**Kick-off: flameproof worm gearmotor with hollow shaft**

Builders of small conveyors, mixers and feeders for solvent and paint plants want a compact drive that slides straight onto the machine's shaft. We plan 5,000 a year.

**Output**
- 105 to 125 rpm at full load, and at least 11 Nm continuously.
- 24 Nm in starts and jams without damage.
- 1,400 N sideways on the hollow shaft's end nearest the machine.
- 10,000 hours of bearing life, and no oil changes.

**Supply**
- Three-phase, 60 Hz, 480 V, reconnectable to 277 V.
- Customers' overload relays are set for a 0.18 kW motor.
- The cable enters through an M20 x 1.5 gland.

**What it fits**
- The machine's shaft is 18 mm with a 6 mm key, and ends 90 mm from the mounting pad.
- The pad is 110 mm across and stands 15 mm proud. It has a 60 mm spigot, 3 mm high, and four M8 threads on an 87 mm circle.
- Our torque arm must fit the free side: 50 mm register, four M6 screws on 65 mm.
- Motor and reducer part at a standard IEC 63 B5 face, so that either can be replaced.

**Limits**
- 350 mm along the motor, 220 mm along the output axis and 190 mm high, gland included.
- 16 kg.

**Safety**
- IEC 60079-1, for our gas group and volume: 15 bar inside; joints at least 12.5 mm long, or 8 mm to a screw hole; gaps of 0.2 mm at most.
- Surface below 135 °C; IP55.

**Money and means**
- Works cost below $280, with tooling spread over five years.
- We are a gearbox and motor works. We can't grind threads, and have no machine for pressure-casting rotors.

---

## What the machine asks of the drive

A four-pole motor turns at about 1,610 rpm under load (estimate), so 14:1 gives 115 rpm. With 82% gear efficiency, 180 W × 0.82 / 12.04 rad/s = 12.3 Nm.

I size for 27 Nm and 1,580 N, an eighth above the brief.

- Worm thrust is torque over the wheel's 31.5 mm pitch radius: 390 N running, 860 N at 27 Nm.
- The side load acts 32 mm from the wheel's middle, and the output bearings sit 17 mm either side of it. The nearer one carries 1,580 × 49/34 = 2,280 N.
- 15 bar on the 86 mm front register is 8.7 kN, or 2.2 kN for each of four screws.

## Where ratio, height and gas decide the layout

| Choice | Taken | Weighed | Why it loses |
|---|---|---|---|
| Motor speed | four poles, 14:1 | two poles, about 30:1 | lead angle falls from 10.6° to 5.1° and efficiency to about 69%: 10.3 Nm, under the 11 asked |
| Threads and teeth | 2 and 28 | 1 and 14 | module 4.6 leaves a worm core of about 13 mm, against 18.6 |
| Terminal box | sideways, away from the machine | on top | 97 + 68 + 60 = 225 mm high; the limit is 190 |
| Lead passage | sealed bushing | open window | joins two gas spaces, so an explosion in one can precompress the other |
| Motor casings | sand-cast iron | die-cast aluminium | five more large dies; the 16 kg limit leaves room for iron |

The worm lies above the wheel. The motor's 140 mm flange reaches 12 mm past the mounting face, inside the 15 mm that the raised pad allows.

## A worm that can't be thread-ground

Centres are 44.5 mm, the axial module is 2.25 and the worm's pitch diameter is 24 mm. A case-hardened thread would need grinding after its quench. Instead the thread is finish-cut in heat-treated 31CrMoV9, then nitrided without a quench and polished.

The far 6202 bearing takes thrust both ways between shoulders and circlips, while the input bearing floats. Running thrust makes an equivalent load of about 650 N. A 7.65 kN rating then gives (7,650/650)³ = 1,630 million turns, or 16,900 hours.

The wheel is a bronze rim, pressed and keyed onto a ductile-iron hollow shaft. Making the shaft of bronze too would add about 0.3 kg of it. The 6006 output bearings, rated 13.2 kN, give (13.2/2.28)³ = 194 million turns, or 28,000 hours. The running gear forces add at most 250 N, which leaves about 20,000. Shims behind the output bearings set the end play.

## Keeping an explosion inside

- **Shields:** 15 mm spigots leave 14 mm of joint at the front and 13.5 mm at the rear after chamfers, with 0.05 mm play.
- **Shaft:** 13 mm through each shield, at 14.2 over 14.0 mm.
- **Lid:** 13.5 mm between room and edge chamfer.
- **Box on frame:** 14 mm from window to edge.
- **Bushing:** 13 mm through the box's 14 mm floor.

The frame's wall is 5 mm at the front register: 1.5 MPa × 43/5 = 13 MPa hoop stress. The lid's 6.5 mm panel, taken as a clamped 78 mm square, sees 0.308 × 1.5 × 78²/6.5² = 67 MPa.

## A rotor poured by gravity

The stator has 24 slots, a 48 mm bore and a 60 mm core; the air gap is 0.25 mm. Without pressure casting, the cage is gravity-cast A356, which conducts less well than pure rotor aluminium. Its 18 bars therefore have about 20 mm² each. Closed slots hold the melt, and the core is ground afterwards.

## Dies for the reducer, patterns for the motor

The cost aim decides this split: 25,000 sets in five years carry dies for three light castings, while the iron pieces need only patterns and core boxes.

| Pieces | Material | Process | What it asks of the shape |
|---|---|---|---|
| Gear housing, side cover, output flange | aluminium A380 | die-cast, machined | draft, pockets in thick places, 0.5 mm stock |
| Worm | 31CrMoV9 | turned, threaded, nitrided | run-outs, ground journals |
| Hollow shaft | ductile iron | turned from cast bar, broached, ground | through keyway, seal lead-ins |
| Wheel rim | bronze CuSn12 | turned from cast tube, teeth milled | round roots |
| Frame, two shields, box, lid | cast iron | sand-cast, machined | draft, cores, 2 mm stock |
| Stator and rotor cores | M400-50A | stamped, interlocked | one section throughout |
| Rotor cage | aluminium A356 | cast in the core | drafted end rings |
| Motor shaft | steel C45 | turned, milled, ground | shoulders |
| Winding | copper | wound, varnished | lined slots |
| Liners, wedges, separators | polyester film | cut and formed | constant 0.25 mm |
| Fan; terminal board | PA6-GF30; BMC | moulded | draft |
| Cowl | steel DC01 | deep-drawn, pierced | 10 mm inside corner |
| Bushing sleeve; filling | brass C360; epoxy | turned; poured | a floor that holds resin |
| Links; rating plate | brass C260; stainless 304 | stamped | holes clear of edges |

Bearings, seals, O-rings, circlips, keys, shims, the wave washer, end cap, gland, screws and nuts are bought.

## An order that lets the worm in

1. Hang the motor bolts in the housing, then fit the output flange.
2. Press the rim on the hollow shaft, add its bearings, insert it and close the side cover.
3. Screw the worm in through the wheel's throat from the motor's side. Fit far bearing, circlips and seals, fill 0.075 l of oil and press in the end cap.
4. Wind the stator and pot its leads in the sleeve. Press it into the frame while leading the sleeve out through the window, then fit the box.
5. Fit rotor, shields, seals, fan and cowl, then board, links, gland and lid.
6. Slide the greased motor shaft into the worm and tighten four nuts.

## Check against the brief

| Target | Verdict |
|---|---|
| 105 to 125 rpm | to be tested; estimate 115 |
| 11 Nm continuous | to be tested; estimate 12.3 before seal and bearing drag, which must still be worked out |
| 24 Nm peak | to be tested; flank pressure at 27 Nm is estimated at 260 MPa, against 425 allowed |
| 1,400 N sideways | met by calculation: at 1,580 N, bending in the hollow shaft is about 10 MPa, or 31 with a notch factor of 3 for the keyway; ductile iron's fatigue limit is at least 180 (handbook) |
| 10,000 h bearing life | met by calculation; the worm's far bearing governs, at 16,900 h |
| No oil changes | to be tested; filled for life, without plugs |
| 480 and 277 V, 0.18 kW | links give star or delta; power, and the current that the overload relays sense, to be tested |
| M20 gland | met: at least eight full threads engage |
| Machine's shaft and pad | met: 18 mm bore with 6 mm keyway, ending 90 mm from the face; 60 mm recess, 4 mm deep, four holes on 87 |
| Torque arm | met: 50 mm register, four M6 on 65 |
| IEC 63 B5 | met on both halves: 95 mm register, four holes on 115, 11 mm shaft and bore |
| 350 × 220 × 190 mm | met: 315 × 198 × 167 |
| 16 kg | met: 13.8 kg |
| Flame joints | lengths met, 13 mm or more, and over 9 mm to screw holes; the shaft gap sits on the 0.2 mm limit and stays open, as below |
| 15 bar | to be tested |
| 135 °C, IP55 | to be tested |
| $280 | not costed; served by iron patterns, the small bronze rim and standard bearings; parts, labour and tooling share to be added up before release |

Points still open:

- At 10.6° lead, a load can drive the unit backwards when power is off, so a lifting duty needs a brake. The model has none; we must ask the builders whether any conveyor climbs.
- The shaft gap leaves no tolerance above nominal: 14.2 mm must be the bore's upper limit and 14.0 mm the shaft's lower one. Either the drawings get these limits, or the bore shrinks by both tolerances.
- An M8 x 20 mounting bolt enters behind the flange with only 0.2 mm to spare, so longer bolts won't go in. Its length alone may vary by 0.42 mm, so the fitting instructions must call for M8 x 16, which still engages 10.5 mm.

design.py (build123d, millimetres) builds the pieces and their assembly, and ends with product, the parts list, where each made piece names the folder of its shop programs. Its other words: bodies: what moves as one, the first standing still; joins: how the copies of a body hold; joints: a tree, each at 0 in the pose drawn; couples: gears, screws, belts and cables; order: each copy with the way it comes from, and how far; show: about six seconds of the product at work; stands: false if it is held, hung or bolted down; mounted: what a wall, door or bench holds; in_place: wound, tied or threaded where it sits; yearly: how many are made in a year; spec: the ratings, loads, sizes and flows of such a product; lead: screwed in along its way; harnesses: wires and cables with their ends, holds and runs, cut to length; fills: oil, gas, sand, potting or vacuum in a vessel, not drawn. Part 1 of 2:

FILE: design.py
"""Worm gearmotor: a flameproof IEC 63 cage motor of 0.18 kW on a 14:1 reducer with an 18 mm hollow shaft."""
from functools import cache
from math import atan, copysign, cos, degrees, hypot, pi, radians, sin, sqrt, tan

from build123d import *


# Castings, fits and holes
DIE_STOCK, DIE_DRAFT, SAND_STOCK, SAND_DRAFT = 0.5, 2, 2, 1.5
K5, P9, D10, SPIGOT_PLAY, LEAD_IN = 0.01, 0.03, 0.05, 0.05, 0.5  # journals over size, key seats under size, a sliding keyway over size
PITCH = {4: 0.7, 5: 0.8, 6: 1, 14: 1, 20: 1.5}
CLEAR = {4: 4.5, 5: 5.5, 8: 9}
SINK_D, SINK_DEEP = 9.5, 6  # counterbore for M5 socket screws
BREAK = 0.4  # chamfer on cut edges that a hand meets

# Standard parts: bore, outside, width
OUT_BEARING, THRUST_BEARING, INPUT_BEARING, MOTOR_BEARING = (30, 55, 13), (15, 35, 11), (20, 32, 7), (15, 35, 11)
OUT_SEAL, INPUT_SEAL, MOTOR_SEAL = (30, 40, 7), (20, 35, 7), (14, 24, 7)  # DIN 3760
OUT_NOSE_D, INPUT_NOSE_D, SEAL_LEAD_IN = 27.3, 17.7, 3  # shaft ends that an oil seal passes, DIN 3760
# Circlips, DIN 471 and 472: groove, free edge, thickness
WORM_CLIP, BORE_CLIP, FAN_CLIP, CLIP_PLAY = (14.3, 18.7, 1), (37, 30.5, 1.5), (11.5, 15, 1), 0.1
# Keys, DIN 6885 A: width and height, length, depth in the shaft, depth in the hub
MOTOR_KEY, WHEEL_KEY = (4, 16, 2.5, 1.8), (6, 16, 3.5, 2.8)

# Gear set: a right-handed worm of 10.6 degrees lead, straight-sided in its axial section, and a throated wheel
CENTRES = 44.5
MODULE, STARTS, TEETH, WORM_D, FLANK, BACKLASH, ROOT_ROUND = 2.25, 2, 28, 24, 20, 0.2, 0.75
LEAD, ROLLING_R = pi * MODULE * STARTS, MODULE * TEETH / 2
WORM_TIP, WORM_ROOT, THROAT_R = WORM_D / 2 + MODULE, WORM_D / 2 - 1.2 * MODULE, WORM_D / 2 - MODULE

# IEC 63 B5 face and shaft end
B5_D, B5_CIRCLE, B5_HOLE, B5_SPIGOT, B5_HIGH, B5_RECESS, SHAFT_D, SHAFT_LONG = 140, 115, 10, 95, 3, 3.5, 11, 23
B5_THICK, BOLT_SEAT, NUT_SEAT, SEAT_D, SPANNER_D = 8, 7.5, 6.5, 16, 21

# Gear housing; x runs along the worm from the output axis
DRUM_R, SIDE, CHAMBER_D = 49, 23, 78
INPUT_X, COLLAR_X, WAIST_X, BARREL_X, END_X = -65, -52, -23, 27, 54
COLLAR_R, BARREL_R, WAIST_R, WAIST_EDGE, NOTCH = 23.5, 22, 19.5, (16, 18), (26, 8)
THRUST_X, TUNNEL_D, CAP_THICK = 35, 31, 5
DRUM_POCKETS = ((186, 197, 19), (236, 304, 19), (343, 368, 19), (55, 125, 3))  # under the covers: from and to degrees, depth
DRUM_PINS = ((36, 10), (216, 19), (324, 19))  # round pockets between the screws: degrees, depth
POCKET_R, CLIP_X = (DRUM_R + CHAMBER_D / 2) / 2, THRUST_X + THRUST_BEARING[2]
COVER_CIRCLE, COVER_TAP = 87, (5, 9.2, 10.5)  # tapped holes: thread, its depth, drilled depth
FLANGE_SCREW_ANGLE = 27  # the output flange's screws stand clear of its mounting bolts

# Side cover and output flange; z runs outward from the wheel's middle
RIM_Z, STEP_Z, BOSS_Z, NOSE_Z, STEP_R = 27, 30, 34, 36, 35
NOSE_D, BOSS_CIRCLE, BOSS_D, BOSS_TAP, RIB = 50, 65, 12, (6, 9, 12), 2.5  # face for a torque arm
BEARING_Z, BEARING_BOSS_R, RELIEF_R, SPIGOT_Z, SPIGOT_IN_R = 10.5, 31, 24, 17, 35.5
SHIM = (45, 55, 0.5)  # DIN 988, behind each outer ring
SEAT_Z = BEARING_Z + OUT_BEARING[2] + SHIM[2]
O_RING, GROOVE_D, GROOVE_Z, GROOVE_WIDE = (75, 1.5), 75.7, 19, 2
FLANGE_D, FLANGE_BACK, FLANGE_Z, FLANGE_RIB_R = 105, 51.5, 58, 47
FLANGE_RECESS, FLANGE_RECESS_DEEP, FLANGE_HOLE, FLANGE_NECK_R = 60, 4, 9, 33
MOUNT_SEAT_Z, MOUNT_SEAT_R, MOUNT_SEAT_D, SCREW_LAND_R = 52.5, 35, 50, 39  # flat seats, with room to enter an M8 x 20 bolt

# Worm; z as the housing's x
WORM_FROM, WORM_TO, INPUT_SHOULDER, INPUT_COLLAR_D, THRUST_COLLAR_D = -61, 49, -43, 23, 19
SEAL_X, INPUT_SEAT_X = WORM_FROM + INPUT_SEAL[2], INPUT_SHOULDER + 1
THREAD_HALF, NECK_HALF, NECK_D, SOCKET_DEEP, KEYWAY_LONG, RUN_OUT = 16, 31, 18, 22, 19.5, (15.4, 2)

# Hollow shaft, bore 18 H7 with a DIN 6885 keyway, and wheel rim
HUB_BORE, HUB_HALF = 18, 32
RIM_D, RIM_BORE, RIM_HALF, RIM_GRIP, WHEEL_KEY_Z = 71, 38, 7.5, 0.06, 2  # the key's flanks lead the rim onto its seat
HUB_COLLAR_D, HUB_SHOULDER_D = 43, 36

# Motor frame; z along the shaft from its middle, y up, the neck toward -x
FRAME_X, FRAME_HALF, BODY_R, FIN_R, FIN_THICK, FIN_DRAFT = -147, 57, 48, 57, 3.6, 1.2
FIN_PITCH, FINS, SIDE_FIN_PITCH, SIDE_FINS = 11, 7, 10, 4
LUG_ANGLE, LUG_WIDE, FRONT_LUG_R, REAR_LUG_R, FRAME_TAP = 28, 11, 53, 50.5, (5, 12.5, 15)
NECK_WIDE, NECK_HIGH, CORNER = 88, 68, 8
WINDOW_D, BOX_SCREWS = 60, 60
EARTH_AT, EARTH_TAP = (-43, 41, -51), (4, 8.5, 10)
PLATE, PLATE_AT, RIVET_SPAN, RIVET = (44, 66, 1), (-5, 55, 8), 59, (2, 6)

# End shields; z runs outward, from the B5 seat on the front one and from the frame's end on the rear one
FLAME_LONG, FLAME_GAP, SHIELD_SPIGOT, SHIELD_IN_R, SHIELD_HUB_R, SHIELD_RELIEF = 13, 0.2, 15, 37.5, 21.5, (28, 1)  # IEC 60079-1 asks for 12.5
FRONT_REGISTER, REAR_REGISTER = 86, 83  # the stator passes the first freely and stops on the second
FRONT_JOINT, FRONT_MOUTH = FRAME_X + FRAME_HALF - INPUT_X, -1
FRONT_SEAT = FRONT_MOUTH - MOTOR_SEAL[2] - FLAME_LONG - SHIELD_RELIEF[1]
REAR_THICK, REAR_MOUTH, REAR_NOSE_R, PAD_HIGH, WAVE = 6, 16.5, 17, 13, (28.5, 34.5, 2)
REAR_SEAT = REAR_MOUTH - MOTOR_SEAL[2] - FLAME_LONG - SHIELD_RELIEF[1]

# Stator and rotor, four poles; z from the middle of the cores
CORE_X, CORE_LONG, STATOR_D, STATOR_BORE, STATOR_GRIP, AIR_GAP = -139, 60, 85, 48, 0.05, 0.25
SLOTS, TOOTH, SLOT_MOUTH, SLOT_FROM, SLOT_CENTRE = 24, 3, 2, 25, 33.5
FILM, WEDGE_CENTRE, WEDGE_TO, CUFF, HEAD_LONG, HEAD_RADII = 0.25, 26.36, 29.5, 2, 15, (25.5, 36.5)
SEPARATOR_R, SEPARATOR_Z = sum(HEAD_RADII) / 2, CORE_LONG / 2 + CUFF + 2
BARS, BAR_CENTRES, ROTOR_TOOTH, SKEW, END_RING, ROTOR_BORE, ROTOR_GRIP = 18, (16.8, 21.4), 3.8, 15, (28, 46.6, 8), 20, 0.03

# Motor shaft and fan; z from the B5 seat
ROTOR_COLLAR_D, KEY_Z, FAN_Z, FAN_BORE, FAN_FLAT, SHAFT_END = 22, 12, -158, 12, 5, -176
FRONT_SHOULDER = FRONT_SEAT - MOTOR_BEARING[2]
REAR_SHOULDER = FRAME_X - FRAME_HALF - INPUT_X - REAR_SEAT + WAVE[2] + MOTOR_BEARING[2]
FAN_D, FAN_WALL, FAN_HUB, FAN_GRIP, BLADES, BLADE_HIGH = 94, 2.4, (18, 14), 0.15, 7, 16.5

# Cowl; z from the frame's rear end
COWL_R, COWL_FROM, COWL_TO, COWL_CORNER, COWL_THICK, COWL_SCREW_Z, COWL_TAP = 56, 1, 48, 10, 0.8, 8, (4, 8.5, 10)
GRILLE_HOLE, GRILLE_PITCH, GRILLE_R = 6, 8, 41

# Terminal box and lid; z from the neck's face
BOX_WIDE, FLARE_HIGH, BOX_HIGH, LID_HIGH, LID_SCREWS, LID_TAP = 107, 34, 42, 18, 92, (5, 10, 12.5)
LID_WIDE, DISH_WIDE, PANEL_WIDE, DISH_DEEP = BOX_WIDE + 0.5, 101, 76, 2.5
ROOM_WIDE, ROOM_CORNER, FLOOR, FLOOR_WIDE, FLOOR_CORNER, LID_ROOM = 79, 14, 14, 72, 9, 9
ENTRY_AT, ENTRY_BOSS, ENTRY_THREAD, ENTRY_DEEP, GLAND_LONG = (-56, 25, 27), 29, 20, 22, 58  # cable entry M20 x 1.5
BUSHING_X, BUSHING_D, LEAD_D, LEAD_PITCH, INNER_EARTH = -21, 14, 1.8, 3, (-28, 16)
SLEEVE_FROM, SLEEVE_TO, SLEEVE_COLLAR_D, RESIN_D, RESIN_FROM, RESIN_TO, RESIN_KEY = -6, 18, 17, 11, -4, 16, (12.5, 2, -3)
BOARD_X, BOARD, STUD_PITCH, EAR_SPAN, EAR, HEAD_POCKET, LINK = 12, (46, 30, 13), 15, 42, (12, 5), (7.3, 9), (9, 4.3, 0.8)
NUT_HIGH, LUG_THICK, WASHER, SPRING_WASHER = 3.2, 0.8, (4.3, 9, 0.8), (4.3, 9, 0.5)

OUTPUT_Z = FLANGE_D / 2
WORM_Z = OUTPUT_Z + CENTRES


def polar(r, angle):
    return r * cos(radians(angle)), r * sin(radians(angle))


def four(circle, start=45):
    return [polar(circle / 2, start + 90 * k) for k in range(4)]


def square(side):
    return four(side * sqrt(2))


def lean(length, draft=DIE_DRAFT):
    return length * tan(radians(draft))


def mirrored(angle):
    return angle, 180 - angle, 180 + angle, -angle


LUG_ANGLES = mirrored(LUG_ANGLE)
FLANGE_SCREWS = [polar(COVER_CIRCLE / 2, angle) for angle in mirrored(FLANGE_SCREW_ANGLE)]
RIVETS = [(-FIN_PITCH, PLATE_AT[1], PLATE_AT[2] + s * RIVET_SPAN / 2) for s in (1, -1)]
STUDS = [(i * STUD_PITCH, j * STUD_PITCH / 2) for j in (1, -1) for i in (-1, 0, 1)]
LEADS = [(i * LEAD_PITCH, j * LEAD_PITCH / 2) for j in (1, -1) for i in (1, 0, -1)]
FLOOR_TAPS = [(BOARD_X, EAR_SPAN / 2), (BOARD_X, -EAR_SPAN / 2), INNER_EARTH]
GRILLE = [(i * GRILLE_PITCH, j * GRILLE_PITCH) for i in range(-5, 6) for j in range(-5, 6) if hypot(i, j) * GRILLE_PITCH < GRILLE_R]


# ---- Features that several pieces share

def outline(points):
    """A face through points (u, v), or (u, v, radius) for a rounded corner."""
    with BuildSketch() as sketch:
        with BuildLine():
            Polyline([p[:2] for p in points], close=True)
        make_face()
        for u, v, radius in (p for p in points if len(p) == 3):
            fillet(sketch.vertices().sort_by_distance((u, v, 0))[0], radius)
    return sketch.sketch


def turned(points):
    """An outline (r, z) revolved about z."""
    section = outline(points)
    with BuildPart() as body:
        with BuildSketch(Plane.XZ):
            add(section)
        revolve(axis=Axis.Z)
    return body.part


def round_bar(points):
    """All that lies between a contour (r, z) and the axis."""
    return turned([(0, points[0][1]), *points, (0, points[-1][1])])


def ring(bore, outside, high, z=0):
    return turned([(bore / 2, z), (outside / 2, z), (outside / 2, z + high), (bore / 2, z + high)])


def blind(d, deep):
    """A drilled hole below z = 0, with its point."""
    return turned([(0, 0), (d / 2, 0), (d / 2, -deep), (0, -deep - lean(d / 2, 20))])


def tapped(d, thread, deep):
    return blind(d - PITCH[d], deep) + ring(0, d, -thread)


def cored(d, deep, draft=3):
    """The tapered lead that a die pin leaves for a tapped hole."""
    r = (d - PITCH[d]) / 2 - 0.3
    return turned([(0, 0), (r, 0), (r - lean(deep, draft), -deep), (0, -deep)])


def countersink(d):
    """Breaks the edge of a hole whose mouth is at z = 0."""
    return round_bar([(d / 2, -BREAK), (d / 2 + BREAK, 0)])


def cut(tool, places, plane=Plane.XY):
    add([plane * Pos(*place) * tool for place in places], mode=Mode.SUBTRACT)


def keyway(bore, key, start, end, play=0):
    """A hub's keyway on +x."""
    with BuildPart() as way:
        with BuildSketch(Plane.XY.offset(start)):
            Rectangle(bore / 2 + key[3], key[0] + play, align=(Align.MIN, Align.CENTER))
        extrude(amount=end - start)
    return way.part


def make_key(key, grip=0):
    """Lies along z, with its underside on x = 0."""
    with BuildPart() as part:
        with BuildSketch(Plane.YZ):
            SlotOverall(key[1], key[0] - grip, rotation=90)
        extrude(amount=key[0])
    return part.part


MOTOR_KEY_AT = Pos(SHAFT_D / 2 - MOTOR_KEY[2], 0, KEY_Z)
WHEEL_KEY_AT = Rot(0, 0, 180) * Pos(RIM_BORE / 2 - WHEEL_KEY[2], 0, WHEEL_KEY_Z)


# ---- Reducer

ACROSS_WORM = Plane((0, 0, CENTRES), x_dir=(0, 1, 0), z_dir=(1, 0, 0))


def arch(r, down):
    """The worm barrel's section: round above, with flat cheeks below."""
    cheeks = outline([(r, 0), (-r, 0), (1.5 - r, -down, 9), (0, -down - lean(r)), (r - 1.5, -down, 9)])
    with BuildSketch() as sketch:
        with BuildLine():
            ThreePointArc((r, 0), (0, r), (-r, 0))
            Line((-r, 0), (r, 0))
        make_face()
        add(cheeks)
    return sketch.sketch


def drafted(start, end):
    """A length of the barrel whose end faces lean in from the parting."""
    r = 2 * COLLAR_R
    plan = outline([(start, 0), (start + lean(r), -r), (end - lean(r), -r), (end, 0), (end - lean(r), r), (start + lean(r), r)])
    with BuildPart() as length:
        extrude(plan, B5_D, both=True)
    return length.part


@cache
def housing_body():
    """The outside of the gear housing as cast."""
    face, back, side, rim = INPUT_X - DIE_STOCK, INPUT_X + B5_THICK, SIDE + DIE_STOCK, B5_D / 2
    u, v = WAIST_EDGE
    waist = outline([(WAIST_R + 1, -15), (WAIST_R, 2), (u, v, 1.5), (0, WAIST_R + 0.5, 60), (-u, v, 1.5), (-WAIST_R, 2), (-WAIST_R - 1, -15)])
    with BuildPart() as body:
        add(ACROSS_WORM * turned([(0, face), (rim, face), (rim, back - 3.5, 2), (rim - 6, back + 2), (0, back + 2)]))
        extrude(outline([(back, rim), (back + lean(rim, 1), 0), (back, -rim), (0, -rim), (0, rim)]), B5_D, both=True, mode=Mode.SUBTRACT)
        with BuildPart():  # collar
            loft([ACROSS_WORM.offset(back - 1) * arch(COLLAR_R + 1, CENTRES + 6), ACROSS_WORM.offset(COLLAR_X) * arch(COLLAR_R - 0.5, CENTRES + 5)], ruled=True)
            add(drafted(face, COLLAR_X), mode=Mode.INTERSECT)
        for sections in (((COLLAR_X - 1, BARREL_R, CENTRES + 4), (WAIST_X + 1, WAIST_R - 0.3, CENTRES + 4)),
                         ((BARREL_X - 2, WAIST_R - 1, BARREL_R - 3), (BARREL_X + 1, BARREL_R, BARREL_R), (END_X + DIE_STOCK, BARREL_R - 0.5, BARREL_R))):
            loft([ACROSS_WORM.offset(x) * arch(r, down) for x, r, down in sections], ruled=True)
        with BuildPart():  # waist
            extrude(ACROSS_WORM * waist, END_X, both=True)
            add(drafted(WAIST_X, BARREL_X), mode=Mode.INTERSECT)
        add(Plane.XZ * turned([(0, -side), (DRUM_R, -side), (DRUM_R + lean(side, 1), 0), (DRUM_R, side), (0, side)]))
    return body.part


@cache
def housing_cores():
    """What the die leaves hollow: from -y (and mirrored from +y), from the motor's end and from the far end."""
    side, face, floor, end = SIDE + DIE_STOCK, INPUT_X - DIE_STOCK, INPUT_X + B5_RECESS - DIE_STOCK, END_X + DIE_STOCK
    chamber, tunnel, seal, seat, recess = (d / 2 - DIE_STOCK for d in (CHAMBER_D, TUNNEL_D, INPUT_SEAL[1], THRUST_BEARING[1], B5_SPIGOT))
    with BuildPart() as near:
        add(ACROSS_WORM * turned([(0, face), (recess, face), (recess - 0.3, floor, 0.6), (seal, floor), (seal - 0.3, SEAL_X - DIE_STOCK, 0.6),
                                  (tunnel + 0.5, SEAL_X - DIE_STOCK), (tunnel - 1, 0), (0, 0)]))
        with BuildSketch(ACROSS_WORM.offset(face)):  # pockets keep the flange's wall even
            for start in range(-27, 270, 90):
                SlotArc(Edge.make_circle(B5_CIRCLE / 2, start_angle=start, end_angle=start + 54), 12)
        extrude(amount=4.5, taper=5)
        with BuildPart():  # pocket under the barrel
            with BuildSketch(ACROSS_WORM.offset(floor)) as pocket:
                Rectangle(35, CENTRES - 1, align=(Align.CENTER, Align.MAX))
                Circle(seal + 3.5, mode=Mode.SUBTRACT)
                fillet(pocket.vertices(), 2)
            extrude(amount=25, taper=DIE_DRAFT)
            Cylinder(CHAMBER_D / 2 + 3.5, 2 * side, rotation=(90, 0, 0), mode=Mode.SUBTRACT)
    with BuildPart() as far:
        with BuildSketch(Plane.YZ.offset(end)), Locations((0, CENTRES - BARREL_R)):  # notch under the barrel's end
            RectangleRounded(*NOTCH, 2, align=(Align.CENTER, Align.MAX))
        extrude(amount=THRUST_X - end, taper=DIE_DRAFT)
        Cylinder(CHAMBER_D / 2 + 3.5, 2 * side, rotation=(90, 0, 0), mode=Mode.SUBTRACT)
        add(ACROSS_WORM * round_bar([(tunnel - 1, 0), (tunnel, THRUST_X + DIE_STOCK), (seat - 0.6, THRUST_X + DIE_STOCK, 0.6), (seat, end)]))
    with BuildPart() as front:
        add(Plane.XZ * turned([(0, 0), (chamber - lean(side, 1), 0), (chamber + 0.2, side), (0, side)]))
        for first, last, deep in DRUM_POCKETS:
            with BuildPart() as pocket:
                with BuildSketch(Plane.XZ.offset(side)):
                    SlotArc(Edge.make_circle(POCKET_R, start_angle=first, end_angle=last), 5.6)
                extrude(amount=-deep, taper=DIE_DRAFT)
                fillet(pocket.edges().group_by(Axis.Y)[-1], 1)
        for x, z in four(COVER_CIRCLE) + FLANGE_SCREWS:  # the lower holes go through
            add(Plane.XZ.offset(side) * Pos(x, z) * (cored(*COVER_TAP[:2]) if z > 0 else cored(COVER_TAP[0], side, 1)))
        add([Plane.XZ.offset(side) * Pos(polar(POCKET_R, angle)) * cored(6, deep, DIE_DRAFT) for angle, deep in DRUM_PINS])
    return front.part, near.part, far.part


def make_gear_housing():
    front, near, far = housing_cores()
    body, floor = housing_body(), INPUT_X + B5_RECESS
    chamber, seal, near_seat, tunnel, seat = (d / 2 for d in (CHAMBER_D, INPUT_SEAL[1], INPUT_BEARING[1], TUNNEL_D, THRUST_BEARING[1]))
    cover_seat = Plane.XZ * turned([(0, 0), (chamber, 0), (chamber, SIDE - LEAD_IN), (chamber + LEAD_IN, SIDE), (DRUM_R + 1, SIDE), (DRUM_R + 1, SIDE + 1), (0, SIDE + 1)])
    with BuildPart() as housing:
        add(body)
        for hollow in (front, front.mirror(Plane.XZ), near, far, cover_seat, cover_seat.mirror(Plane.XZ)):
            add(hollow, mode=Mode.SUBTRACT)
        add(ACROSS_WORM * turned([(0, INPUT_X - 1), (B5_D, INPUT_X - 1), (B5_D, INPUT_X), (B5_SPIGOT / 2, INPUT_X), (B5_SPIGOT / 2, floor),
                                  (seal + LEAD_IN, floor), (seal, floor + LEAD_IN), (seal, SEAL_X), (near_seat + LEAD_IN, SEAL_X), (near_seat, SEAL_X + LEAD_IN),
                                  (near_seat, INPUT_SEAT_X), (tunnel, INPUT_SEAT_X), (tunnel, THRUST_X), (seat, THRUST_X), (seat, END_X - LEAD_IN),
                                  (seat + LEAD_IN, END_X), (B5_D, END_X), (B5_D, END_X + 1), (0, END_X + 1)]), mode=Mode.SUBTRACT)
        add(ACROSS_WORM * ring(0, BORE_CLIP[0], BORE_CLIP[2] + CLIP_PLAY, CLIP_X), mode=Mode.SUBTRACT)
        cut(ring(0, CLEAR[8], BOLT_SEAT) + ring(0, SEAT_D, 5, BOLT_SEAT), four(B5_CIRCLE), ACROSS_WORM.offset(INPUT_X))
        for plane, screws in ((Plane.XZ, four(COVER_CIRCLE)), (-Plane.XZ, FLANGE_SCREWS)):
            cut(tapped(*COVER_TAP), screws, plane.offset(SIDE))
    return housing.part


# The inner side that cover and output flange share, as cast: from the seal's bore round to the rim
COVER_INSIDE = [(OUT_SEAL[1] / 2 - 1, SEAT_Z - DIE_STOCK), (OUT_BEARING[1] / 2 - 1, SEAT_Z - DIE_STOCK, 0.6), (OUT_BEARING[1] / 2 - 0.4, BEARING_Z),
                (BEARING_BOSS_R, BEARING_Z, 0.8), (BEARING_BOSS_R + 0.5, SIDE + 0.5, 1.2), (SPIGOT_IN_R - 0.4, SIDE + 0.5, 1.2), (SPIGOT_IN_R, SPIGOT_Z),
                (CHAMBER_D / 2 + 0.4, SPIGOT_Z), (CHAMBER_D / 2 + 0.6, SIDE - DIE_STOCK, 0.6), (DRUM_R, SIDE - DIE_STOCK)]
SPIGOT_R = (CHAMBER_D - SPIGOT_PLAY) / 2
COVER_SPIGOT = [(SPIGOT_R - LEAD_IN, SPIGOT_Z), (SPIGOT_R, SPIGOT_Z + LEAD_IN), (SPIGOT_R, SIDE), (DRUM_R - BREAK, SIDE), (DRUM_R + BREAK, SIDE + 2 * BREAK)]
COVER_BORE = [(OUT_BEARING[1] / 2 + LEAD_IN, BEARING_Z), (OUT_BEARING[1] / 2, BEARING_Z + LEAD_IN), (OUT_BEARING[1] / 2, SEAT_Z), (RELIEF_R, SEAT_Z),
              (RELIEF_R - 0.5, SEAT_Z + 0.5), (OUT_SEAL[1] / 2, SEAT_Z + 0.5), (OUT_SEAL[1] / 2, NOSE_Z + 1)]


def machine_cover(screws):
    """Spigot, O-ring groove, bearing and seal seats and screw holes."""
    add(turned([*COVER_SPIGOT, (DRUM_R + 1, SPIGOT_Z)]), mode=Mode.SUBTRACT)
    add(round_bar(COVER_BORE), mode=Mode.SUBTRACT)
    add(ring(GROOVE_D, CHAMBER_D, GROOVE_WIDE, GROOVE_Z), mode=Mode.SUBTRACT)
    cut(ring(0, CLEAR[5], STEP_Z), screws)


@cache
def side_cover_casting():
    top, nose = NOSE_Z + DIE_STOCK, NOSE_D / 2 + DIE_STOCK
    rib = outline([(STEP_R, RIM_Z - 1), (DRUM_R - 2, RIM_Z - 1), (DRUM_R - 2, RIM_Z + 0.5), (STEP_R, STEP_Z)])
    with BuildPart() as cover:
        add(turned([*COVER_INSIDE, (DRUM_R - 0.2, RIM_Z, 0.8), (STEP_R + 0.5, RIM_Z, 1), (STEP_R - 0.5, STEP_Z, 2), (nose + 0.3, STEP_Z, 1), (nose, top),
                    (OUT_SEAL[1] / 2 - 0.4, top)]))
        with BuildSketch(Plane.XY.offset(RIM_Z - 1)), PolarLocations(BOSS_CIRCLE / 2, 4):
            Circle(BOSS_D / 2)
            Rectangle(9, 7, align=(Align.MAX, Align.CENTER))
        extrude(amount=BOSS_Z + DIE_STOCK - RIM_Z + 1, taper=DIE_DRAFT)
        with BuildSketch(Plane.XY.offset(SEAT_Z)), PolarLocations(BOSS_CIRCLE / 2, 4):  # the bosses' holes stay blind
            Circle(4.5)
        extrude(amount=SPIGOT_Z + 1.5 - SEAT_Z, taper=DIE_DRAFT)
        extrude([Rot(0, 0, angle) * (Plane.XZ * rib).face() for angle in range(0, 360, 90)], RIB / 2, both=True)
        cut(cored(*BOSS_TAP[:2]), four(BOSS_CIRCLE, 0), Plane.XY.offset(BOSS_Z + DIE_STOCK))
    return cover.part


COVER_NOSE = [(NOSE_D / 2 - BREAK, NOSE_Z), (NOSE_D / 2, NOSE_Z - BREAK), (NOSE_D / 2, BOSS_Z)]
BOSS_TOP_R, BOSS_ARC = BOSS_D / 2 - lean(BOSS_Z - RIM_Z + 1), 270  # the free part of a boss's edge


def make_side_cover():
    casting, seal = side_cover_casting(), OUT_SEAL[1] / 2
    bevel = outline([(BOSS_TOP_R - 2 * BREAK, BREAK), (BOSS_TOP_R + BREAK, -2 * BREAK), (BOSS_TOP_R + BREAK, BREAK)])
    with BuildPart() as boss_edge:
        revolve(Rot(0, 0, -BOSS_ARC / 2) * (Plane.XZ * bevel).face(), Axis.Z, BOSS_ARC)
    with BuildPart() as cover:
        add(casting)
        machine_cover(four(COVER_CIRCLE))
        add(turned([(seal, NOSE_Z + 1), (seal, NOSE_Z - LEAD_IN), (seal + LEAD_IN, NOSE_Z), *COVER_NOSE, (DRUM_R, BOSS_Z), (DRUM_R, NOSE_Z + 1)]), mode=Mode.SUBTRACT)
        cut(tapped(*BOSS_TAP) + countersink(BOSS_TAP[0]), four(BOSS_CIRCLE, 0), Plane.XY.offset(BOSS_Z))
        with Locations((0, 0, BOSS_Z)), PolarLocations(BOSS_CIRCLE / 2, 4):
            add(boss_edge.part, mode=Mode.SUBTRACT)
    return cover.part


@cache
def output_flange_casting():
    top, rim, recess = FLANGE_Z + DIE_STOCK, FLANGE_D / 2, FLANGE_RECESS / 2 - DIE_STOCK
    rib = outline([(FLANGE_NECK_R - 1, RIM_Z), (FLANGE_NECK_R + 4, RIM_Z), (FLANGE_RIB_R + 1, FLANGE_BACK + 1), (FLANGE_NECK_R - 1, FLANGE_BACK + 1)])
    with BuildPart() as flange:
        add(turned([*COVER_INSIDE, (DRUM_R, RIM_Z + 0.2), (FLANGE_NECK_R - 1, RIM_Z + 1, 2), (FLANGE_NECK_R, FLANGE_BACK - 0.5, 2), (rim, FLANGE_BACK + 0.5, 1),
                    (rim, top), (recess, top), (recess - 1.5, HUB_HALF - 3, 1.5), (RELIEF_R, HUB_HALF - 3, 1), (RELIEF_R - 0.5, HUB_HALF), (OUT_SEAL[1] / 2 - 0.4, HUB_HALF)]))
        extrude([Rot(0, 0, angle) * (Plane.XZ * rib).face() for angle in range(0, 360, 90)], RIB / 2, both=True)
    return flange.part


FLANGE_BORE = [(FLANGE_RECESS / 2 + BREAK, FLANGE_Z), (FLANGE_RECESS / 2, FLANGE_Z - BREAK), (FLANGE_RECESS / 2, FLANGE_Z - FLANGE_RECESS_DEEP),
               (FLANGE_RECESS / 2 - 3, FLANGE_Z - FLANGE_RECESS_DEEP - 3), (OUT_SEAL[1] / 2 + 2 * LEAD_IN, HUB_HALF + LEAD_IN), (OUT_SEAL[1] / 2 - LEAD_IN, HUB_HALF - 2 * LEAD_IN)]
FLANGE_EDGE = [(FLANGE_D / 2 - BREAK, FLANGE_Z), (FLANGE_D / 2 + BREAK, FLANGE_Z - 2 * BREAK)]
SCREW_LAND = [(DRUM_R + BREAK, RIM_Z - 2 * BREAK), (DRUM_R - BREAK, RIM_Z), (SCREW_LAND_R, RIM_Z), (SCREW_LAND_R - 0.75, RIM_Z + 0.75)]


def make_output_flange():
    casting = output_flange_casting()
    with BuildPart() as flange:
        add(casting)
        machine_cover(FLANGE_SCREWS)
        add(turned([(0, HUB_HALF), *FLANGE_BORE[::-1], *FLANGE_EDGE, (FLANGE_D, FLANGE_Z + 1), (0, FLANGE_Z + 1)]), mode=Mode.SUBTRACT)
        add(turned([*SCREW_LAND, (DRUM_R + BREAK, RIM_Z + 2)]), mode=Mode.SUBTRACT)
        cut(ring(0, MOUNT_SEAT_D, -4, MOUNT_SEAT_Z), four(2 * MOUNT_SEAT_R + MOUNT_SEAT_D))
        cut(ring(0, FLANGE_HOLE, FLANGE_Z, MOUNT_SEAT_Z), four(COVER_CIRCLE))
        cut(countersink(FLANGE_HOLE), four(COVER_CIRCLE), Plane.XY.offset(FLANGE_Z))
    return flange.part


def groove_half(r):
    """Half the width of the worm's groove at a radius."""
    return LEAD / STARTS / 4 + lean(r - WORM_D / 2, FLANK)


def worm_outline(stock=0):
    """From the socket's end to the far end; stock stays on the ground journals."""
    near, far, neck = (INPUT_BEARING[0] + K5) / 2 + stock, (THRUST_BEARING[0] + K5) / 2 + stock, NECK_D / 2
    return [(INPUT_NOSE_D / 2 + stock, WORM_FROM), (near, WORM_FROM + SEAL_LEAD_IN), (near, INPUT_SHOULDER), (INPUT_COLLAR_D / 2, INPUT_SHOULDER),
            (INPUT_COLLAR_D / 2, -NECK_HALF - 6), (neck, -NECK_HALF), (neck, -THREAD_HALF - 6), (WORM_TIP, -THREAD_HALF), (WORM_TIP, THREAD_HALF),
            (neck, THREAD_HALF + 6), (neck, NECK_HALF - 1), (THRUST_COLLAR_D / 2, THRUST_X - 1.5), (THRUST_COLLAR_D / 2, THRUST_X), (far, THRUST_X),
            (far, WORM_TO - LEAD_IN), (far - LEAD_IN, WORM_TO)]


SOCKET_MOUTH = [(SHAFT_D / 2 + 1, WORM_FROM), (SHAFT_D / 2 - 0.2, WORM_FROM + 2)]


def make_worm():
    points, top = worm_outline(), WORM_TIP + 0.5
    section = Plane.XZ * outline([(WORM_ROOT, -groove_half(WORM_ROOT)), (top, -groove_half(top)), (top, groove_half(top)), (WORM_ROOT, groove_half(WORM_ROOT))])
    with BuildPart() as turn:
        with BuildLine():
            Helix(LEAD, LEAD, WORM_D / 2)
        sweep(section, is_frenet=True)
    with BuildPart() as worm:
        add(round_bar(points[6:10]), rotation=(0, 0, 90))
        for k in range(-5, 3):  # finish-cut, nitrided with no quench and polished, instead of case-hardened and thread-ground
            add(Pos(0, 0, (k + 0.5) * LEAD / STARTS) * turn.part, mode=Mode.SUBTRACT)
        add([round_bar(points[:7]), round_bar(points[9:])], rotation=(0, 0, 90))
        add(Pos(0, 0, WORM_FROM) * Rot(180, 0, 0) * blind(SHAFT_D + 2 * K5, SOCKET_DEEP), mode=Mode.SUBTRACT)
        add(round_bar(SOCKET_MOUTH), mode=Mode.SUBTRACT)
        add(keyway(SHAFT_D, MOTOR_KEY, WORM_FROM, WORM_FROM + KEYWAY_LONG, D10), mode=Mode.SUBTRACT)
        add(ring(0, *RUN_OUT, WORM_FROM + KEYWAY_LONG), mode=Mode.SUBTRACT)
        add(ring(*WORM_CLIP[:2], WORM_CLIP[2] + CLIP_PLAY, CLIP_X), mode=Mode.SUBTRACT)
    return worm.part


def hub_outline(stock=0):
    nose, journal, seat = (d / 2 + stock for d in (OUT_NOSE_D, OUT_BEARING[0] + K5, RIM_BORE + RIM_GRIP))
    shoulder, collar, z = HUB_SHOULDER_D / 2, HUB_COLLAR_D / 2, BEARING_Z
    return [(nose, -HUB_HALF), (journal, SEAL_LEAD_IN - HUB_HALF), (journal, -z), (shoulder, -z), (shoulder, 0.5 - z), (collar, 0.5 - z), (collar, -RIM_HALF),
            (seat, -RIM_HALF), (seat, RIM_HALF), (shoulder, z), (journal, z), (journal, HUB_HALF - SEAL_LEAD_IN), (nose, HUB_HALF)]


def make_hollow_shaft():
    bore = HUB_BORE / 2
    with BuildPart() as hub:
        add(turned([(bore, LEAD_IN - HUB_HALF), (bore + LEAD_IN, -HUB_HALF), *hub_outline(), (bore + LEAD_IN, HUB_HALF), (bore, HUB_HALF - LEAD_IN)]))
        add(keyway(HUB_BORE, WHEEL_KEY, -HUB_HALF, HUB_HALF), mode=Mode.SUBTRACT)
        add(WHEEL_KEY_AT * make_key(WHEEL_KEY, P9), mode=Mode.SUBTRACT)
    return hub.part


def flank_point(side, depth, z):
    """Radius and angle on the wheel that a point of the worm's flank touches; it lies depth below the worm's axis and z beside it."""
    r, y, rise = hypot(depth, z), CENTRES - depth, LEAD / (2 * pi)
    x = side * (LEAD / STARTS / 2 - groove_half(r) + BACKLASH / 2) - rise * atan(z / depth)
    contact = (y - ROLLING_R) / (rise * z / r ** 2 - side * lean(depth / r, FLANK))  # here its normal passes through the pitch point
    return hypot(contact, y), degrees((contact - x) / ROLLING_R - atan(contact / y))


def wheel_flank(side, z, steps):
    """Points of a tooth's flank in the section at z, from the reach of the worm's tip to just outside the rim."""
    top = tip = sqrt(WORM_TIP ** 2 - z ** 2)
    while (short := RIM_D / 2 + 0.3 - flank_point(side, top, z)[0]) > 1e-6:
        top -= short / 5
    return [(*polar(*flank_point(side, tip + (top - tip) * k / steps, z)), z) for k in range(steps + 1)]


def tooth_gap(z, steps=5):
    """The section at z of the room that the worm's thread rolls out of the wheel, with a round root."""
    a, b = (Edge.make_spline(wheel_flank(side, z, steps), parameters=list(range(steps + 1))) for side in (1, -1))
    foot, mouth = (a @ 0 + b @ 0) / 2, (a @ 1 + b @ 1) / 2
    out = Vector(foot.X, foot.Y).normalized()
    return Face(Wire([a, Edge.make_three_point_arc(a @ 1, mouth + out, b @ 1), b, Edge.make_three_point_arc(b @ 0, foot - out * ROOT_ROUND, a @ 0)]))


def make_wheel_rim():  # milled to the form that a hob like the worm cuts, and pressed and keyed on instead of cast on
    sections = [tooth_gap((RIM_HALF + 0.1) * k / 4) for k in range(-4, 5)]
    with BuildPart() as rim:
        Cylinder(RIM_D / 2, 2 * RIM_HALF)
        Hole(RIM_BORE / 2)
        chamfer(rim.edges().filter_by(GeomType.CIRCLE), LEAD_IN)
        Torus(CENTRES, THROAT_R, mode=Mode.SUBTRACT)
        add(keyway(RIM_BORE, WHEEL_KEY, -RIM_HALF, RIM_HALF), mode=Mode.SUBTRACT)
        gap = loft(sections, mode=Mode.PRIVATE)
        with PolarLocations(0, TEETH, 180 / TEETH):
            add(gap, mode=Mode.SUBTRACT)
    return rim.part


# ---- Motor

NECK_FACE = Plane((-NECK_HIGH, 0, 0), x_dir=(0, 0, 1), z_dir=(-1, 0, 0))


def lugs(r, grow=0):
    """Four round-ended lugs for screws at a radius."""
    with BuildSketch() as sketch:
        for angle in LUG_ANGLES[:2]:
            SlotCenterToCenter(2 * r, LUG_WIDE + 2 * grow, rotation=angle)
    return sketch.sketch


@cache
def frame_body():
    """The outside of the frame as cast; it is parted through its axis and its neck."""
    end, half, tip, root = FRAME_HALF + SAND_STOCK, NECK_WIDE / 2, FIN_THICK / 2, FIN_PITCH * (FINS // 2)
    ridge, face, pad = lean(half, FIN_DRAFT), -NECK_HIGH - SAND_STOCK, EARTH_AT[1] + SAND_STOCK
    ribs = lugs(FRONT_LUG_R)
    neck = outline([(half, half, CORNER), (-half, half, CORNER), (-half - ridge, 0), (-half, -half, CORNER), (half, -half, CORNER), (half + ridge, 0)])
    earth = outline([(-root, pad), (EARTH_AT[0] - 6.5, pad, 1), (EARTH_AT[0] - 7, 26), (-root, 26)])
    with BuildPart() as body:
        with BuildSketch() as section:
            Circle(BODY_R)
            for count, pitch, turn in ((FINS, FIN_PITCH, 0), (SIDE_FINS, SIDE_FIN_PITCH, 90)):
                for off in (pitch * (k - (count - 1) / 2) for k in range(count)):
                    high = sqrt(FIN_R ** 2 - off ** 2)
                    foot = tip + lean(high, FIN_DRAFT)
                    add(outline([(off + foot, 0), (off + tip, high, 1.6), (off - tip, high, 1.6), (off - foot, 0), (off - tip, -high, 1.6), (off + tip, -high, 1.6)]),
                        rotation=turn)
            fillet(section.vertices().filter_by(lambda p: hypot(p.X, p.Y) < BODY_R + 0.01), 2)
        extrude(amount=end + 2, both=True)
        add(turned([(0, end + 2), (BODY_R + 0.1, end + 2), (BODY_R + 0.1, FRAME_HALF - 0.5), (FIN_R + 1, FRAME_HALF - 1.5, 9),
                    (FIN_R + 1, 1.5 - FRAME_HALF, 5), (BODY_R + 0.1, 0.5 - FRAME_HALF), (BODY_R + 0.1, -end - 2), (0, -end - 2)]), mode=Mode.INTERSECT)
        extrude(ribs, end + 2, both=True)
        extrude(Plane.YZ.offset(-root) * neck.rotate(Axis.Z, 90), -face - root + 2, dir=(-1, 0, 0))
        extrude(Plane.XY.offset(CORNER - half - 1) * earth, FRAME_HALF, dir=(0, 0, -1))  # pad for the earth screw
        add([Pos(at) * Rot(-90, 0, 0) * round_bar([(4, -12), (3.5, 1)]) for at in RIVETS])  # bosses for the drive studs
        with BuildPart(mode=Mode.INTERSECT):  # draft on the stock
            for y, more in ((-FIN_R - 1, 0), (0, lean(FIN_R, FIN_DRAFT)), (FIN_R + 1, 0)):
                with BuildSketch(Plane.XZ.offset(y)):
                    Rectangle(2 * (more - face), 2 * (end + more))
            loft(ruled=True)
    return body.part


STATOR_STOP = CORE_X - CORE_LONG / 2 - FRAME_X
FRAME_BORE = [(FRONT_REGISTER / 2 + LEAD_IN, FRAME_HALF), (FRONT_REGISTER / 2, FRAME_HALF - LEAD_IN), (FRONT_REGISTER / 2, STATOR_STOP + CORE_LONG + 3),
              (STATOR_D / 2, STATOR_STOP + CORE_LONG + 1), (STATOR_D / 2, STATOR_STOP), (REAR_REGISTER / 2, STATOR_STOP), (REAR_REGISTER / 2, 1 - FRAME_HALF),
              (REAR_REGISTER / 2 + 1, -FRAME_HALF)]


def make_motor_frame():
    body = frame_body()
    with BuildPart() as frame:
        add(body)
        add(round_bar(FRAME_BORE), mode=Mode.SUBTRACT)
        add(NECK_FACE * (ring(0, WINDOW_D, -NECK_HIGH) + ring(0, 2 * NECK_WIDE, 5)), mode=Mode.SUBTRACT)
        for plane, r in ((Plane.XY, FRONT_LUG_R), (-Plane.XY, REAR_LUG_R)):
            add(plane * ring(0, 3 * FIN_R, 5, FRAME_HALF), mode=Mode.SUBTRACT)
            cut(tapped(*FRAME_TAP), [polar(r, angle) for angle in LUG_ANGLES], plane.offset(FRAME_HALF))
        cut(tapped(*FRAME_TAP), square(BOX_SCREWS), NECK_FACE)
        with Locations(PLATE_AT):  # seat for the rating plate
            Box(PLATE[0], 5, PLATE[1] + 2, align=(Align.CENTER, Align.MIN, Align.CENTER), mode=Mode.SUBTRACT)
        cut(Rot(-90, 0, 0) * blind(RIVET[0], RIVET[1] + 1), RIVETS)
        cut(Rot(-90, 0, 0) * (tapped(*EARTH_TAP) + ring(0, 10, 5)), [EARTH_AT])
    return frame.part


def shield_bore(seat, long):
    """From the inside outward: bearing seat, relief for the inner ring and flame path."""
    bearing, flame, floor = MOTOR_BEARING[1] / 2, (MOTOR_SEAL[0] + FLAME_GAP) / 2, seat + SHIELD_RELIEF[1]
    return [(bearing + LEAD_IN, seat - long), (bearing, seat - long + LEAD_IN), (bearing, seat), (SHIELD_RELIEF[0] / 2, seat), (SHIELD_RELIEF[0] / 2, floor),
            (flame, floor), (flame, floor + FLAME_LONG + 1)]


def seal_bore(mouth):
    r = MOTOR_SEAL[1] / 2
    return [(r + LEAD_IN, mouth), (r, mouth - LEAD_IN), (r, mouth - MOTOR_SEAL[2]), (MOTOR_SEAL[0] / 2 - 0.5, mouth - MOTOR_SEAL[2])]


def shield_spigot(joint, register):
    r = (register - SPIGOT_PLAY) / 2
    return [(r - LEAD_IN, joint - SHIELD_SPIGOT), (r, joint - SHIELD_SPIGOT + LEAD_IN), (r, joint), (FIN_R + 4, joint)]


def machine_shield(joint, register, bore, mouth):
    for profile in (bore, seal_bore(mouth)):
        add(round_bar(profile), mode=Mode.SUBTRACT)
    add(turned([*shield_spigot(joint, register), (FIN_R + 4, joint - SHIELD_SPIGOT)]), mode=Mode.SUBTRACT)


FRONT_BORE, REAR_BORE = shield_bore(FRONT_SEAT, MOTOR_BEARING[2] + 1), shield_bore(REAR_SEAT, MOTOR_BEARING[2] + WAVE[2] + 1)


def shield_inside(joint, register, bore, floor):
    """A shield's inner side as cast, from the axis to the joint face."""
    hub, seat, end, rough = bore[0][1], bore[2][1] - SAND_STOCK, joint - SHIELD_SPIGOT, MOTOR_BEARING[1] / 2 - SAND_STOCK
    return [(0, seat), (rough - 0.5, seat, 2), (rough, hub), (SHIELD_HUB_R, hub, 1.5), (SHIELD_HUB_R + 1, floor, 3), (SHIELD_IN_R - 1, floor, 3), (SHIELD_IN_R, end),
            (register / 2 + SAND_STOCK - 0.5, end), (register / 2 + SAND_STOCK, joint - SAND_STOCK, 2)]


@cache
def flange_shield_casting():
    rim, spigot, joint = B5_D / 2 + SAND_STOCK, B5_SPIGOT / 2, FRONT_JOINT - SAND_STOCK
    with BuildPart() as shield:
        add(turned([*shield_inside(FRONT_JOINT, FRONT_REGISTER, FRONT_BORE, -B5_THICK), (BODY_R - 0.5, joint), (BODY_R, -B5_THICK, 1.5), (rim - 0.3, -B5_THICK), (rim, SAND_STOCK),
                    (spigot + 3, SAND_STOCK, 2), (spigot + 2, B5_HIGH + SAND_STOCK), (spigot - 6, B5_HIGH + SAND_STOCK), (spigot - 9, SAND_STOCK), (0, SAND_STOCK)]))
        with BuildPart():
            extrude(Plane.XY.offset(-B5_THICK) * lugs(FRONT_LUG_R, 0.5), joint + B5_THICK, taper=SAND_DRAFT)
            Hole(BODY_R - 2)
    return shield.part


HEAD_ROOM = [(HEAD_RADII[1] + 3, FRONT_JOINT - SHIELD_SPIGOT), (HEAD_RADII[1] + 3, FRONT_JOINT - 3), (HEAD_RADII[1], FRONT_JOINT + 3)]  # clears the winding
B5_RECESS_FACE = [(B5_SPIGOT / 2 - 4, B5_HIGH), (B5_SPIGOT / 2 - 8, FRONT_MOUTH)]
B5_FACE = [((B5_SPIGOT - SPIGOT_PLAY) / 2 - LEAD_IN, B5_HIGH), ((B5_SPIGOT - SPIGOT_PLAY) / 2, B5_HIGH - LEAD_IN), ((B5_SPIGOT - SPIGOT_PLAY) / 2, 0),
           (B5_D / 2 - LEAD_IN, 0), (B5_D / 2, -LEAD_IN), (B5_D / 2, -B5_THICK - 1)]
B5_BACK_EDGE = [(B5_D / 2 - BREAK - 1, -B5_THICK - 1), (B5_D / 2 + BREAK, 2 * BREAK - B5_THICK)]


def make_flange_shield():
    casting = flange_shield_casting()
    with BuildPart() as shield:
        add(casting)
        add(turned([(0, 10), (0, FRONT_MOUTH), *B5_RECESS_FACE[::-1], *B5_FACE, (B5_D, -B5_THICK - 1), (B5_D, 10)]), mode=Mode.SUBTRACT)
        add(turned([*B5_BACK_EDGE, (B5_D, -B5_THICK - 1)]), mode=Mode.SUBTRACT)
        machine_shield(FRONT_JOINT, FRONT_REGISTER, FRONT_BORE, FRONT_MOUTH)
        add(turned([*HEAD_ROOM, (HEAD_RADII[1], HEAD_ROOM[0][1])]), mode=Mode.SUBTRACT)
        cut(ring(0, B5_HOLE, -NUT_SEAT) + ring(0, SPANNER_D, FRONT_JOINT, -NUT_SEAT), four(B5_CIRCLE))  # room for a ring spanner
        cut(countersink(B5_HOLE), four(B5_CIRCLE))
        with Locations([polar(FRONT_LUG_R, angle) for angle in LUG_ANGLES]):
            CounterBoreHole(CLEAR[5] / 2, SINK_D / 2, SINK_DEEP)
    return shield.part


PAD_R = COWL_R - 0.1
COWL_SCREWS = [Rot(0, 0, angle) * Pos(0, 0, COWL_SCREW_Z) * Rot(0, 90, 0) for angle in range(0, 360, 90)]


@cache
def rear_shield_casting():
    top = REAR_MOUTH + SAND_STOCK
    with BuildPart() as shield:
        extrude(Plane.XY.offset(-SAND_STOCK) * lugs(REAR_LUG_R - 0.5), REAR_THICK + SAND_STOCK + 1, taper=SAND_DRAFT)
        Hole(BODY_R - 5)
        with BuildSketch(Plane.XY.offset(-SAND_STOCK)), PolarLocations(PAD_R + SAND_STOCK, 4):
            RectangleRounded(15, LUG_WIDE, 2, align=(Align.MAX, Align.CENTER))
        extrude(amount=PAD_HIGH + SAND_STOCK, taper=SAND_DRAFT)
        add(turned([*shield_inside(0, REAR_REGISTER, REAR_BORE, -SAND_STOCK), (BODY_R, -SAND_STOCK), (BODY_R - 0.3, REAR_THICK + 1, 2), (REAR_NOSE_R + 0.5, REAR_THICK + 1, 3), (REAR_NOSE_R, top), (0, top)]))
    return shield.part


def make_rear_shield():
    casting, hole = rear_shield_casting(), tapped(*COWL_TAP)
    with BuildPart() as shield:
        add(casting)
        split(bisect_by=Plane.XY.offset(REAR_MOUTH), keep=Keep.BOTTOM)
        Cylinder(PAD_R, 4 * REAR_MOUTH, rotation=(0, 0, 60), mode=Mode.INTERSECT)
        machine_shield(0, REAR_REGISTER, REAR_BORE, REAR_MOUTH)
        cut(ring(0, CLEAR[5], REAR_THICK) + ring(0, 12, 2, REAR_THICK), [polar(REAR_LUG_R, angle) for angle in LUG_ANGLES])
        add([place * Pos(0, 0, PAD_R) * hole for place in COWL_SCREWS], mode=Mode.SUBTRACT)
    return shield.part


SLOT_SLOPE = 180 / SLOTS


def slot_radius(centre, inset):
    return centre * sin(radians(SLOT_SLOPE)) - TOOTH / 2 - inset


def slot(inset, start, centre=SLOT_CENTRE):
    """The slot on +x between parallel teeth, less an inset, from x = start to a round end about the centre."""
    r = slot_radius(centre, inset)
    x, y = polar(r, 90 + SLOT_SLOPE)
    x += centre
    half = y - lean(x - start, SLOT_SLOPE)
    with BuildSketch() as sketch:
        with BuildLine():
            Polyline((x, y), (start, half), (start, -half), (x, -y))
            ThreePointArc((x, -y), (centre + copysign(r, centre - start), 0), (x, y))
        make_face()
    return sketch.sketch


def make_stator_core():
    room = slot(0, SLOT_FROM)
    with BuildPart() as core:
        with BuildSketch():
            Circle((STATOR_D + STATOR_GRIP) / 2)
            Circle(STATOR_BORE / 2, mode=Mode.SUBTRACT)
            with PolarLocations(0, SLOTS):
                add(room, mode=Mode.SUBTRACT)
            with PolarLocations(STATOR_BORE / 2, SLOTS):
                Rectangle(4, SLOT_MOUTH, mode=Mode.SUBTRACT)
        extrude(amount=CORE_LONG / 2, both=True)
    return core.part


def make_slot_liner():
    section = slot(0, SLOT_FROM) - slot(FILM, SLOT_FROM - 1)
    with BuildPart() as liner:
        extrude(section, CORE_LONG / 2 + CUFF, both=True)
    return liner.part


def make_slot_wedge():
    """A cap under the tooth tips, whose legs lap 3 inside the liner's."""
    section = slot(FILM, WEDGE_TO, WEDGE_CENTRE) - slot(2 * FILM, WEDGE_TO + 1, WEDGE_CENTRE)
    with BuildPart() as wedge:
        extrude(section, CORE_LONG / 2 + CUFF, both=True)
    return wedge.part


def make_phase_separator():
    """Lies between the two tiers of coils in a winding head, where the phases cross."""
    return ring(2 * SEPARATOR_R, 2 * (SEPARATOR_R + FILM), HEAD_LONG)


def make_winding():
    """The room that the three phases fill."""
    (inner, outer), start = HEAD_RADII, CORE_LONG / 2 + CUFF
    side = slot(FILM, WEDGE_TO) + slot(2 * FILM, WEDGE_TO + 1, WEDGE_CENTRE)
    head = turned([(inner, start), (outer, start), (outer, start + HEAD_LONG, 5), (inner, start + HEAD_LONG, 5)]) - Pos(0, 0, SEPARATOR_Z) * make_phase_separator()
    with BuildPart() as winding:
        with BuildSketch(), PolarLocations(0, SLOTS):
            add(side)
        extrude(amount=start, both=True)
        add([head, head.mirror(Plane.XY)])
    return winding.part


@cache
def rotor_bars():
    """Pear-shaped bars of 20 mm2 between parallel teeth."""
    slope = 180 / BARS
    ends = [(c, c * sin(radians(slope)) - ROTOR_TOOTH / 2) for c in BAR_CENTRES]
    with BuildSketch(Plane.XY.offset(-CORE_LONG / 2).rotated((0, 0, -SKEW / 2))) as section:
        with BuildLine():
            foot, head = [CenterArc((c, 0), r, 90 + slope, arc) for (c, r), arc in zip(ends, (180 - 2 * slope, -180 - 2 * slope))]
            Line(foot @ 0, head @ 0)
            Line(foot @ 1, head @ 1)
        make_face()
    bar = Solid.extrude_linear_with_rotation(section.sketch.face(), (0, 0, -CORE_LONG / 2), (0, 0, CORE_LONG), SKEW)
    return [Rot(0, 0, 360 * k / BARS) * bar for k in range(BARS)]


def make_rotor_core(stock=0):  # the stock stays on until the cage has been cast
    with BuildPart() as core:
        Cylinder(STATOR_BORE / 2 - AIR_GAP + stock, CORE_LONG)
        Hole(ROTOR_BORE / 2 - stock)
        add(rotor_bars(), mode=Mode.SUBTRACT)
    return core.part


def end_ring():
    (bore, outside, high), z = END_RING, CORE_LONG / 2
    return turned([(bore / 2, z), (outside / 2, z), (outside / 2 - 0.4, z + high, 1), (bore / 2 + 0.6, z + high, 1)])


def make_rotor_cage():  # gravity-cast A356, with bars half as large again as in pressure-cast 99.7% rotor aluminium, for 1610 rpm
    end = end_ring()
    with BuildPart() as cage:
        add([end, end.mirror(Plane.XY)])
        add(rotor_bars())
    return cage.part


def shaft_outline(stock=0):
    """From the fan's end to the drive end; stock stays on the ground seats."""
    fan, collar, core_end = FAN_BORE / 2, ROTOR_COLLAR_D / 2, CORE_X + CORE_LONG / 2 - INPUT_X
    seal, seat, core, end = (d / 2 + stock for d in (MOTOR_SEAL[0], MOTOR_BEARING[0] + K5, ROTOR_BORE + ROTOR_GRIP, SHAFT_D))
    rear, front = REAR_SHOULDER - MOTOR_BEARING[2], FRONT_SEAT
    return [(fan - LEAD_IN, SHAFT_END), (fan, SHAFT_END + LEAD_IN), (fan, FAN_Z), (seal - 0.3, FAN_Z), (seal, FAN_Z + 1), (seal, rear - 0.5), (seat, rear),
            (seat, REAR_SHOULDER), (core - 0.3, REAR_SHOULDER), (core, REAR_SHOULDER + 1), (core, core_end), (collar, core_end), (collar, FRONT_SHOULDER - 1),
            (collar - 1, FRONT_SHOULDER), (seat, FRONT_SHOULDER), (seat, front), (seal, front + 0.5), (seal, -1), (seal - 0.3, 0), (end, 0), (end, SHAFT_LONG - LEAD_IN), (end - LEAD_IN, SHAFT_LONG)]

def make_motor_shaft():
    with BuildPart() as shaft:
        add(round_bar(shaft_outline()), rotation=(0, 0, 90))
        add(ring(*FAN_CLIP[:2], -FAN_CLIP[2] - CLIP_PLAY, FAN_Z - FAN_HUB[1]), mode=Mode.SUBTRACT)
        add(MOTOR_KEY_AT * make_key(MOTOR_KEY, P9), mode=Mode.SUBTRACT)
        with Locations((FAN_FLAT, 0, SHAFT_END)):
            Box(FAN_BORE, FAN_BORE, FAN_Z - SHAFT_END, align=(Align.MIN, Align.CENTER, Align.MIN), mode=Mode.SUBTRACT)
    return shaft.part


def make_fan():
    hub, tip = FAN_HUB[0] / 2, FAN_D / 2
    with BuildPart() as fan:
        with BuildSketch(Plane.XY.offset(FAN_WALL)), PolarLocations(hub - 1.5, BLADES):
            Rectangle(tip - hub, 1.8, align=(Align.MIN, Align.CENTER))
        extrude(amount=BLADE_HIGH, taper=0.75)
        add(turned([(0, FAN_HUB[1] - 4), (hub, FAN_HUB[1] - 4), (tip - 12, BLADE_HIGH + 4), (0, BLADE_HIGH + 4)]), mode=Mode.SUBTRACT)
        add(turned([(0, 0), (tip, 0), (tip - 0.1, FAN_WALL), (hub, FAN_WALL), (hub - 0.3, FAN_HUB[1]), (0, FAN_HUB[1])]))
        fillet(fan.faces().filter_by(Plane.XY).sort_by(Axis.Z)[1].inner_wires()[0].edges(), 0.8)
        with BuildSketch(Plane.XY.offset(FAN_HUB[1] / 2)):  # the bore is drafted both ways from its tight middle
            Circle((FAN_BORE - FAN_GRIP) / 2)
            with Locations((FAN_FLAT - FAN_GRIP / 2, 0)):
                Rectangle(FAN_BORE, FAN_BORE, align=(Align.MIN, Align.CENTER), mode=Mode.SUBTRACT)
        extrude(amount=FAN_HUB[1] / 2, both=True, taper=-0.55, mode=Mode.SUBTRACT)
        chamfer(fan.faces().sort_by(Axis.Z)[0].inner_wires()[0].edges(), 0.3)
    return fan.part
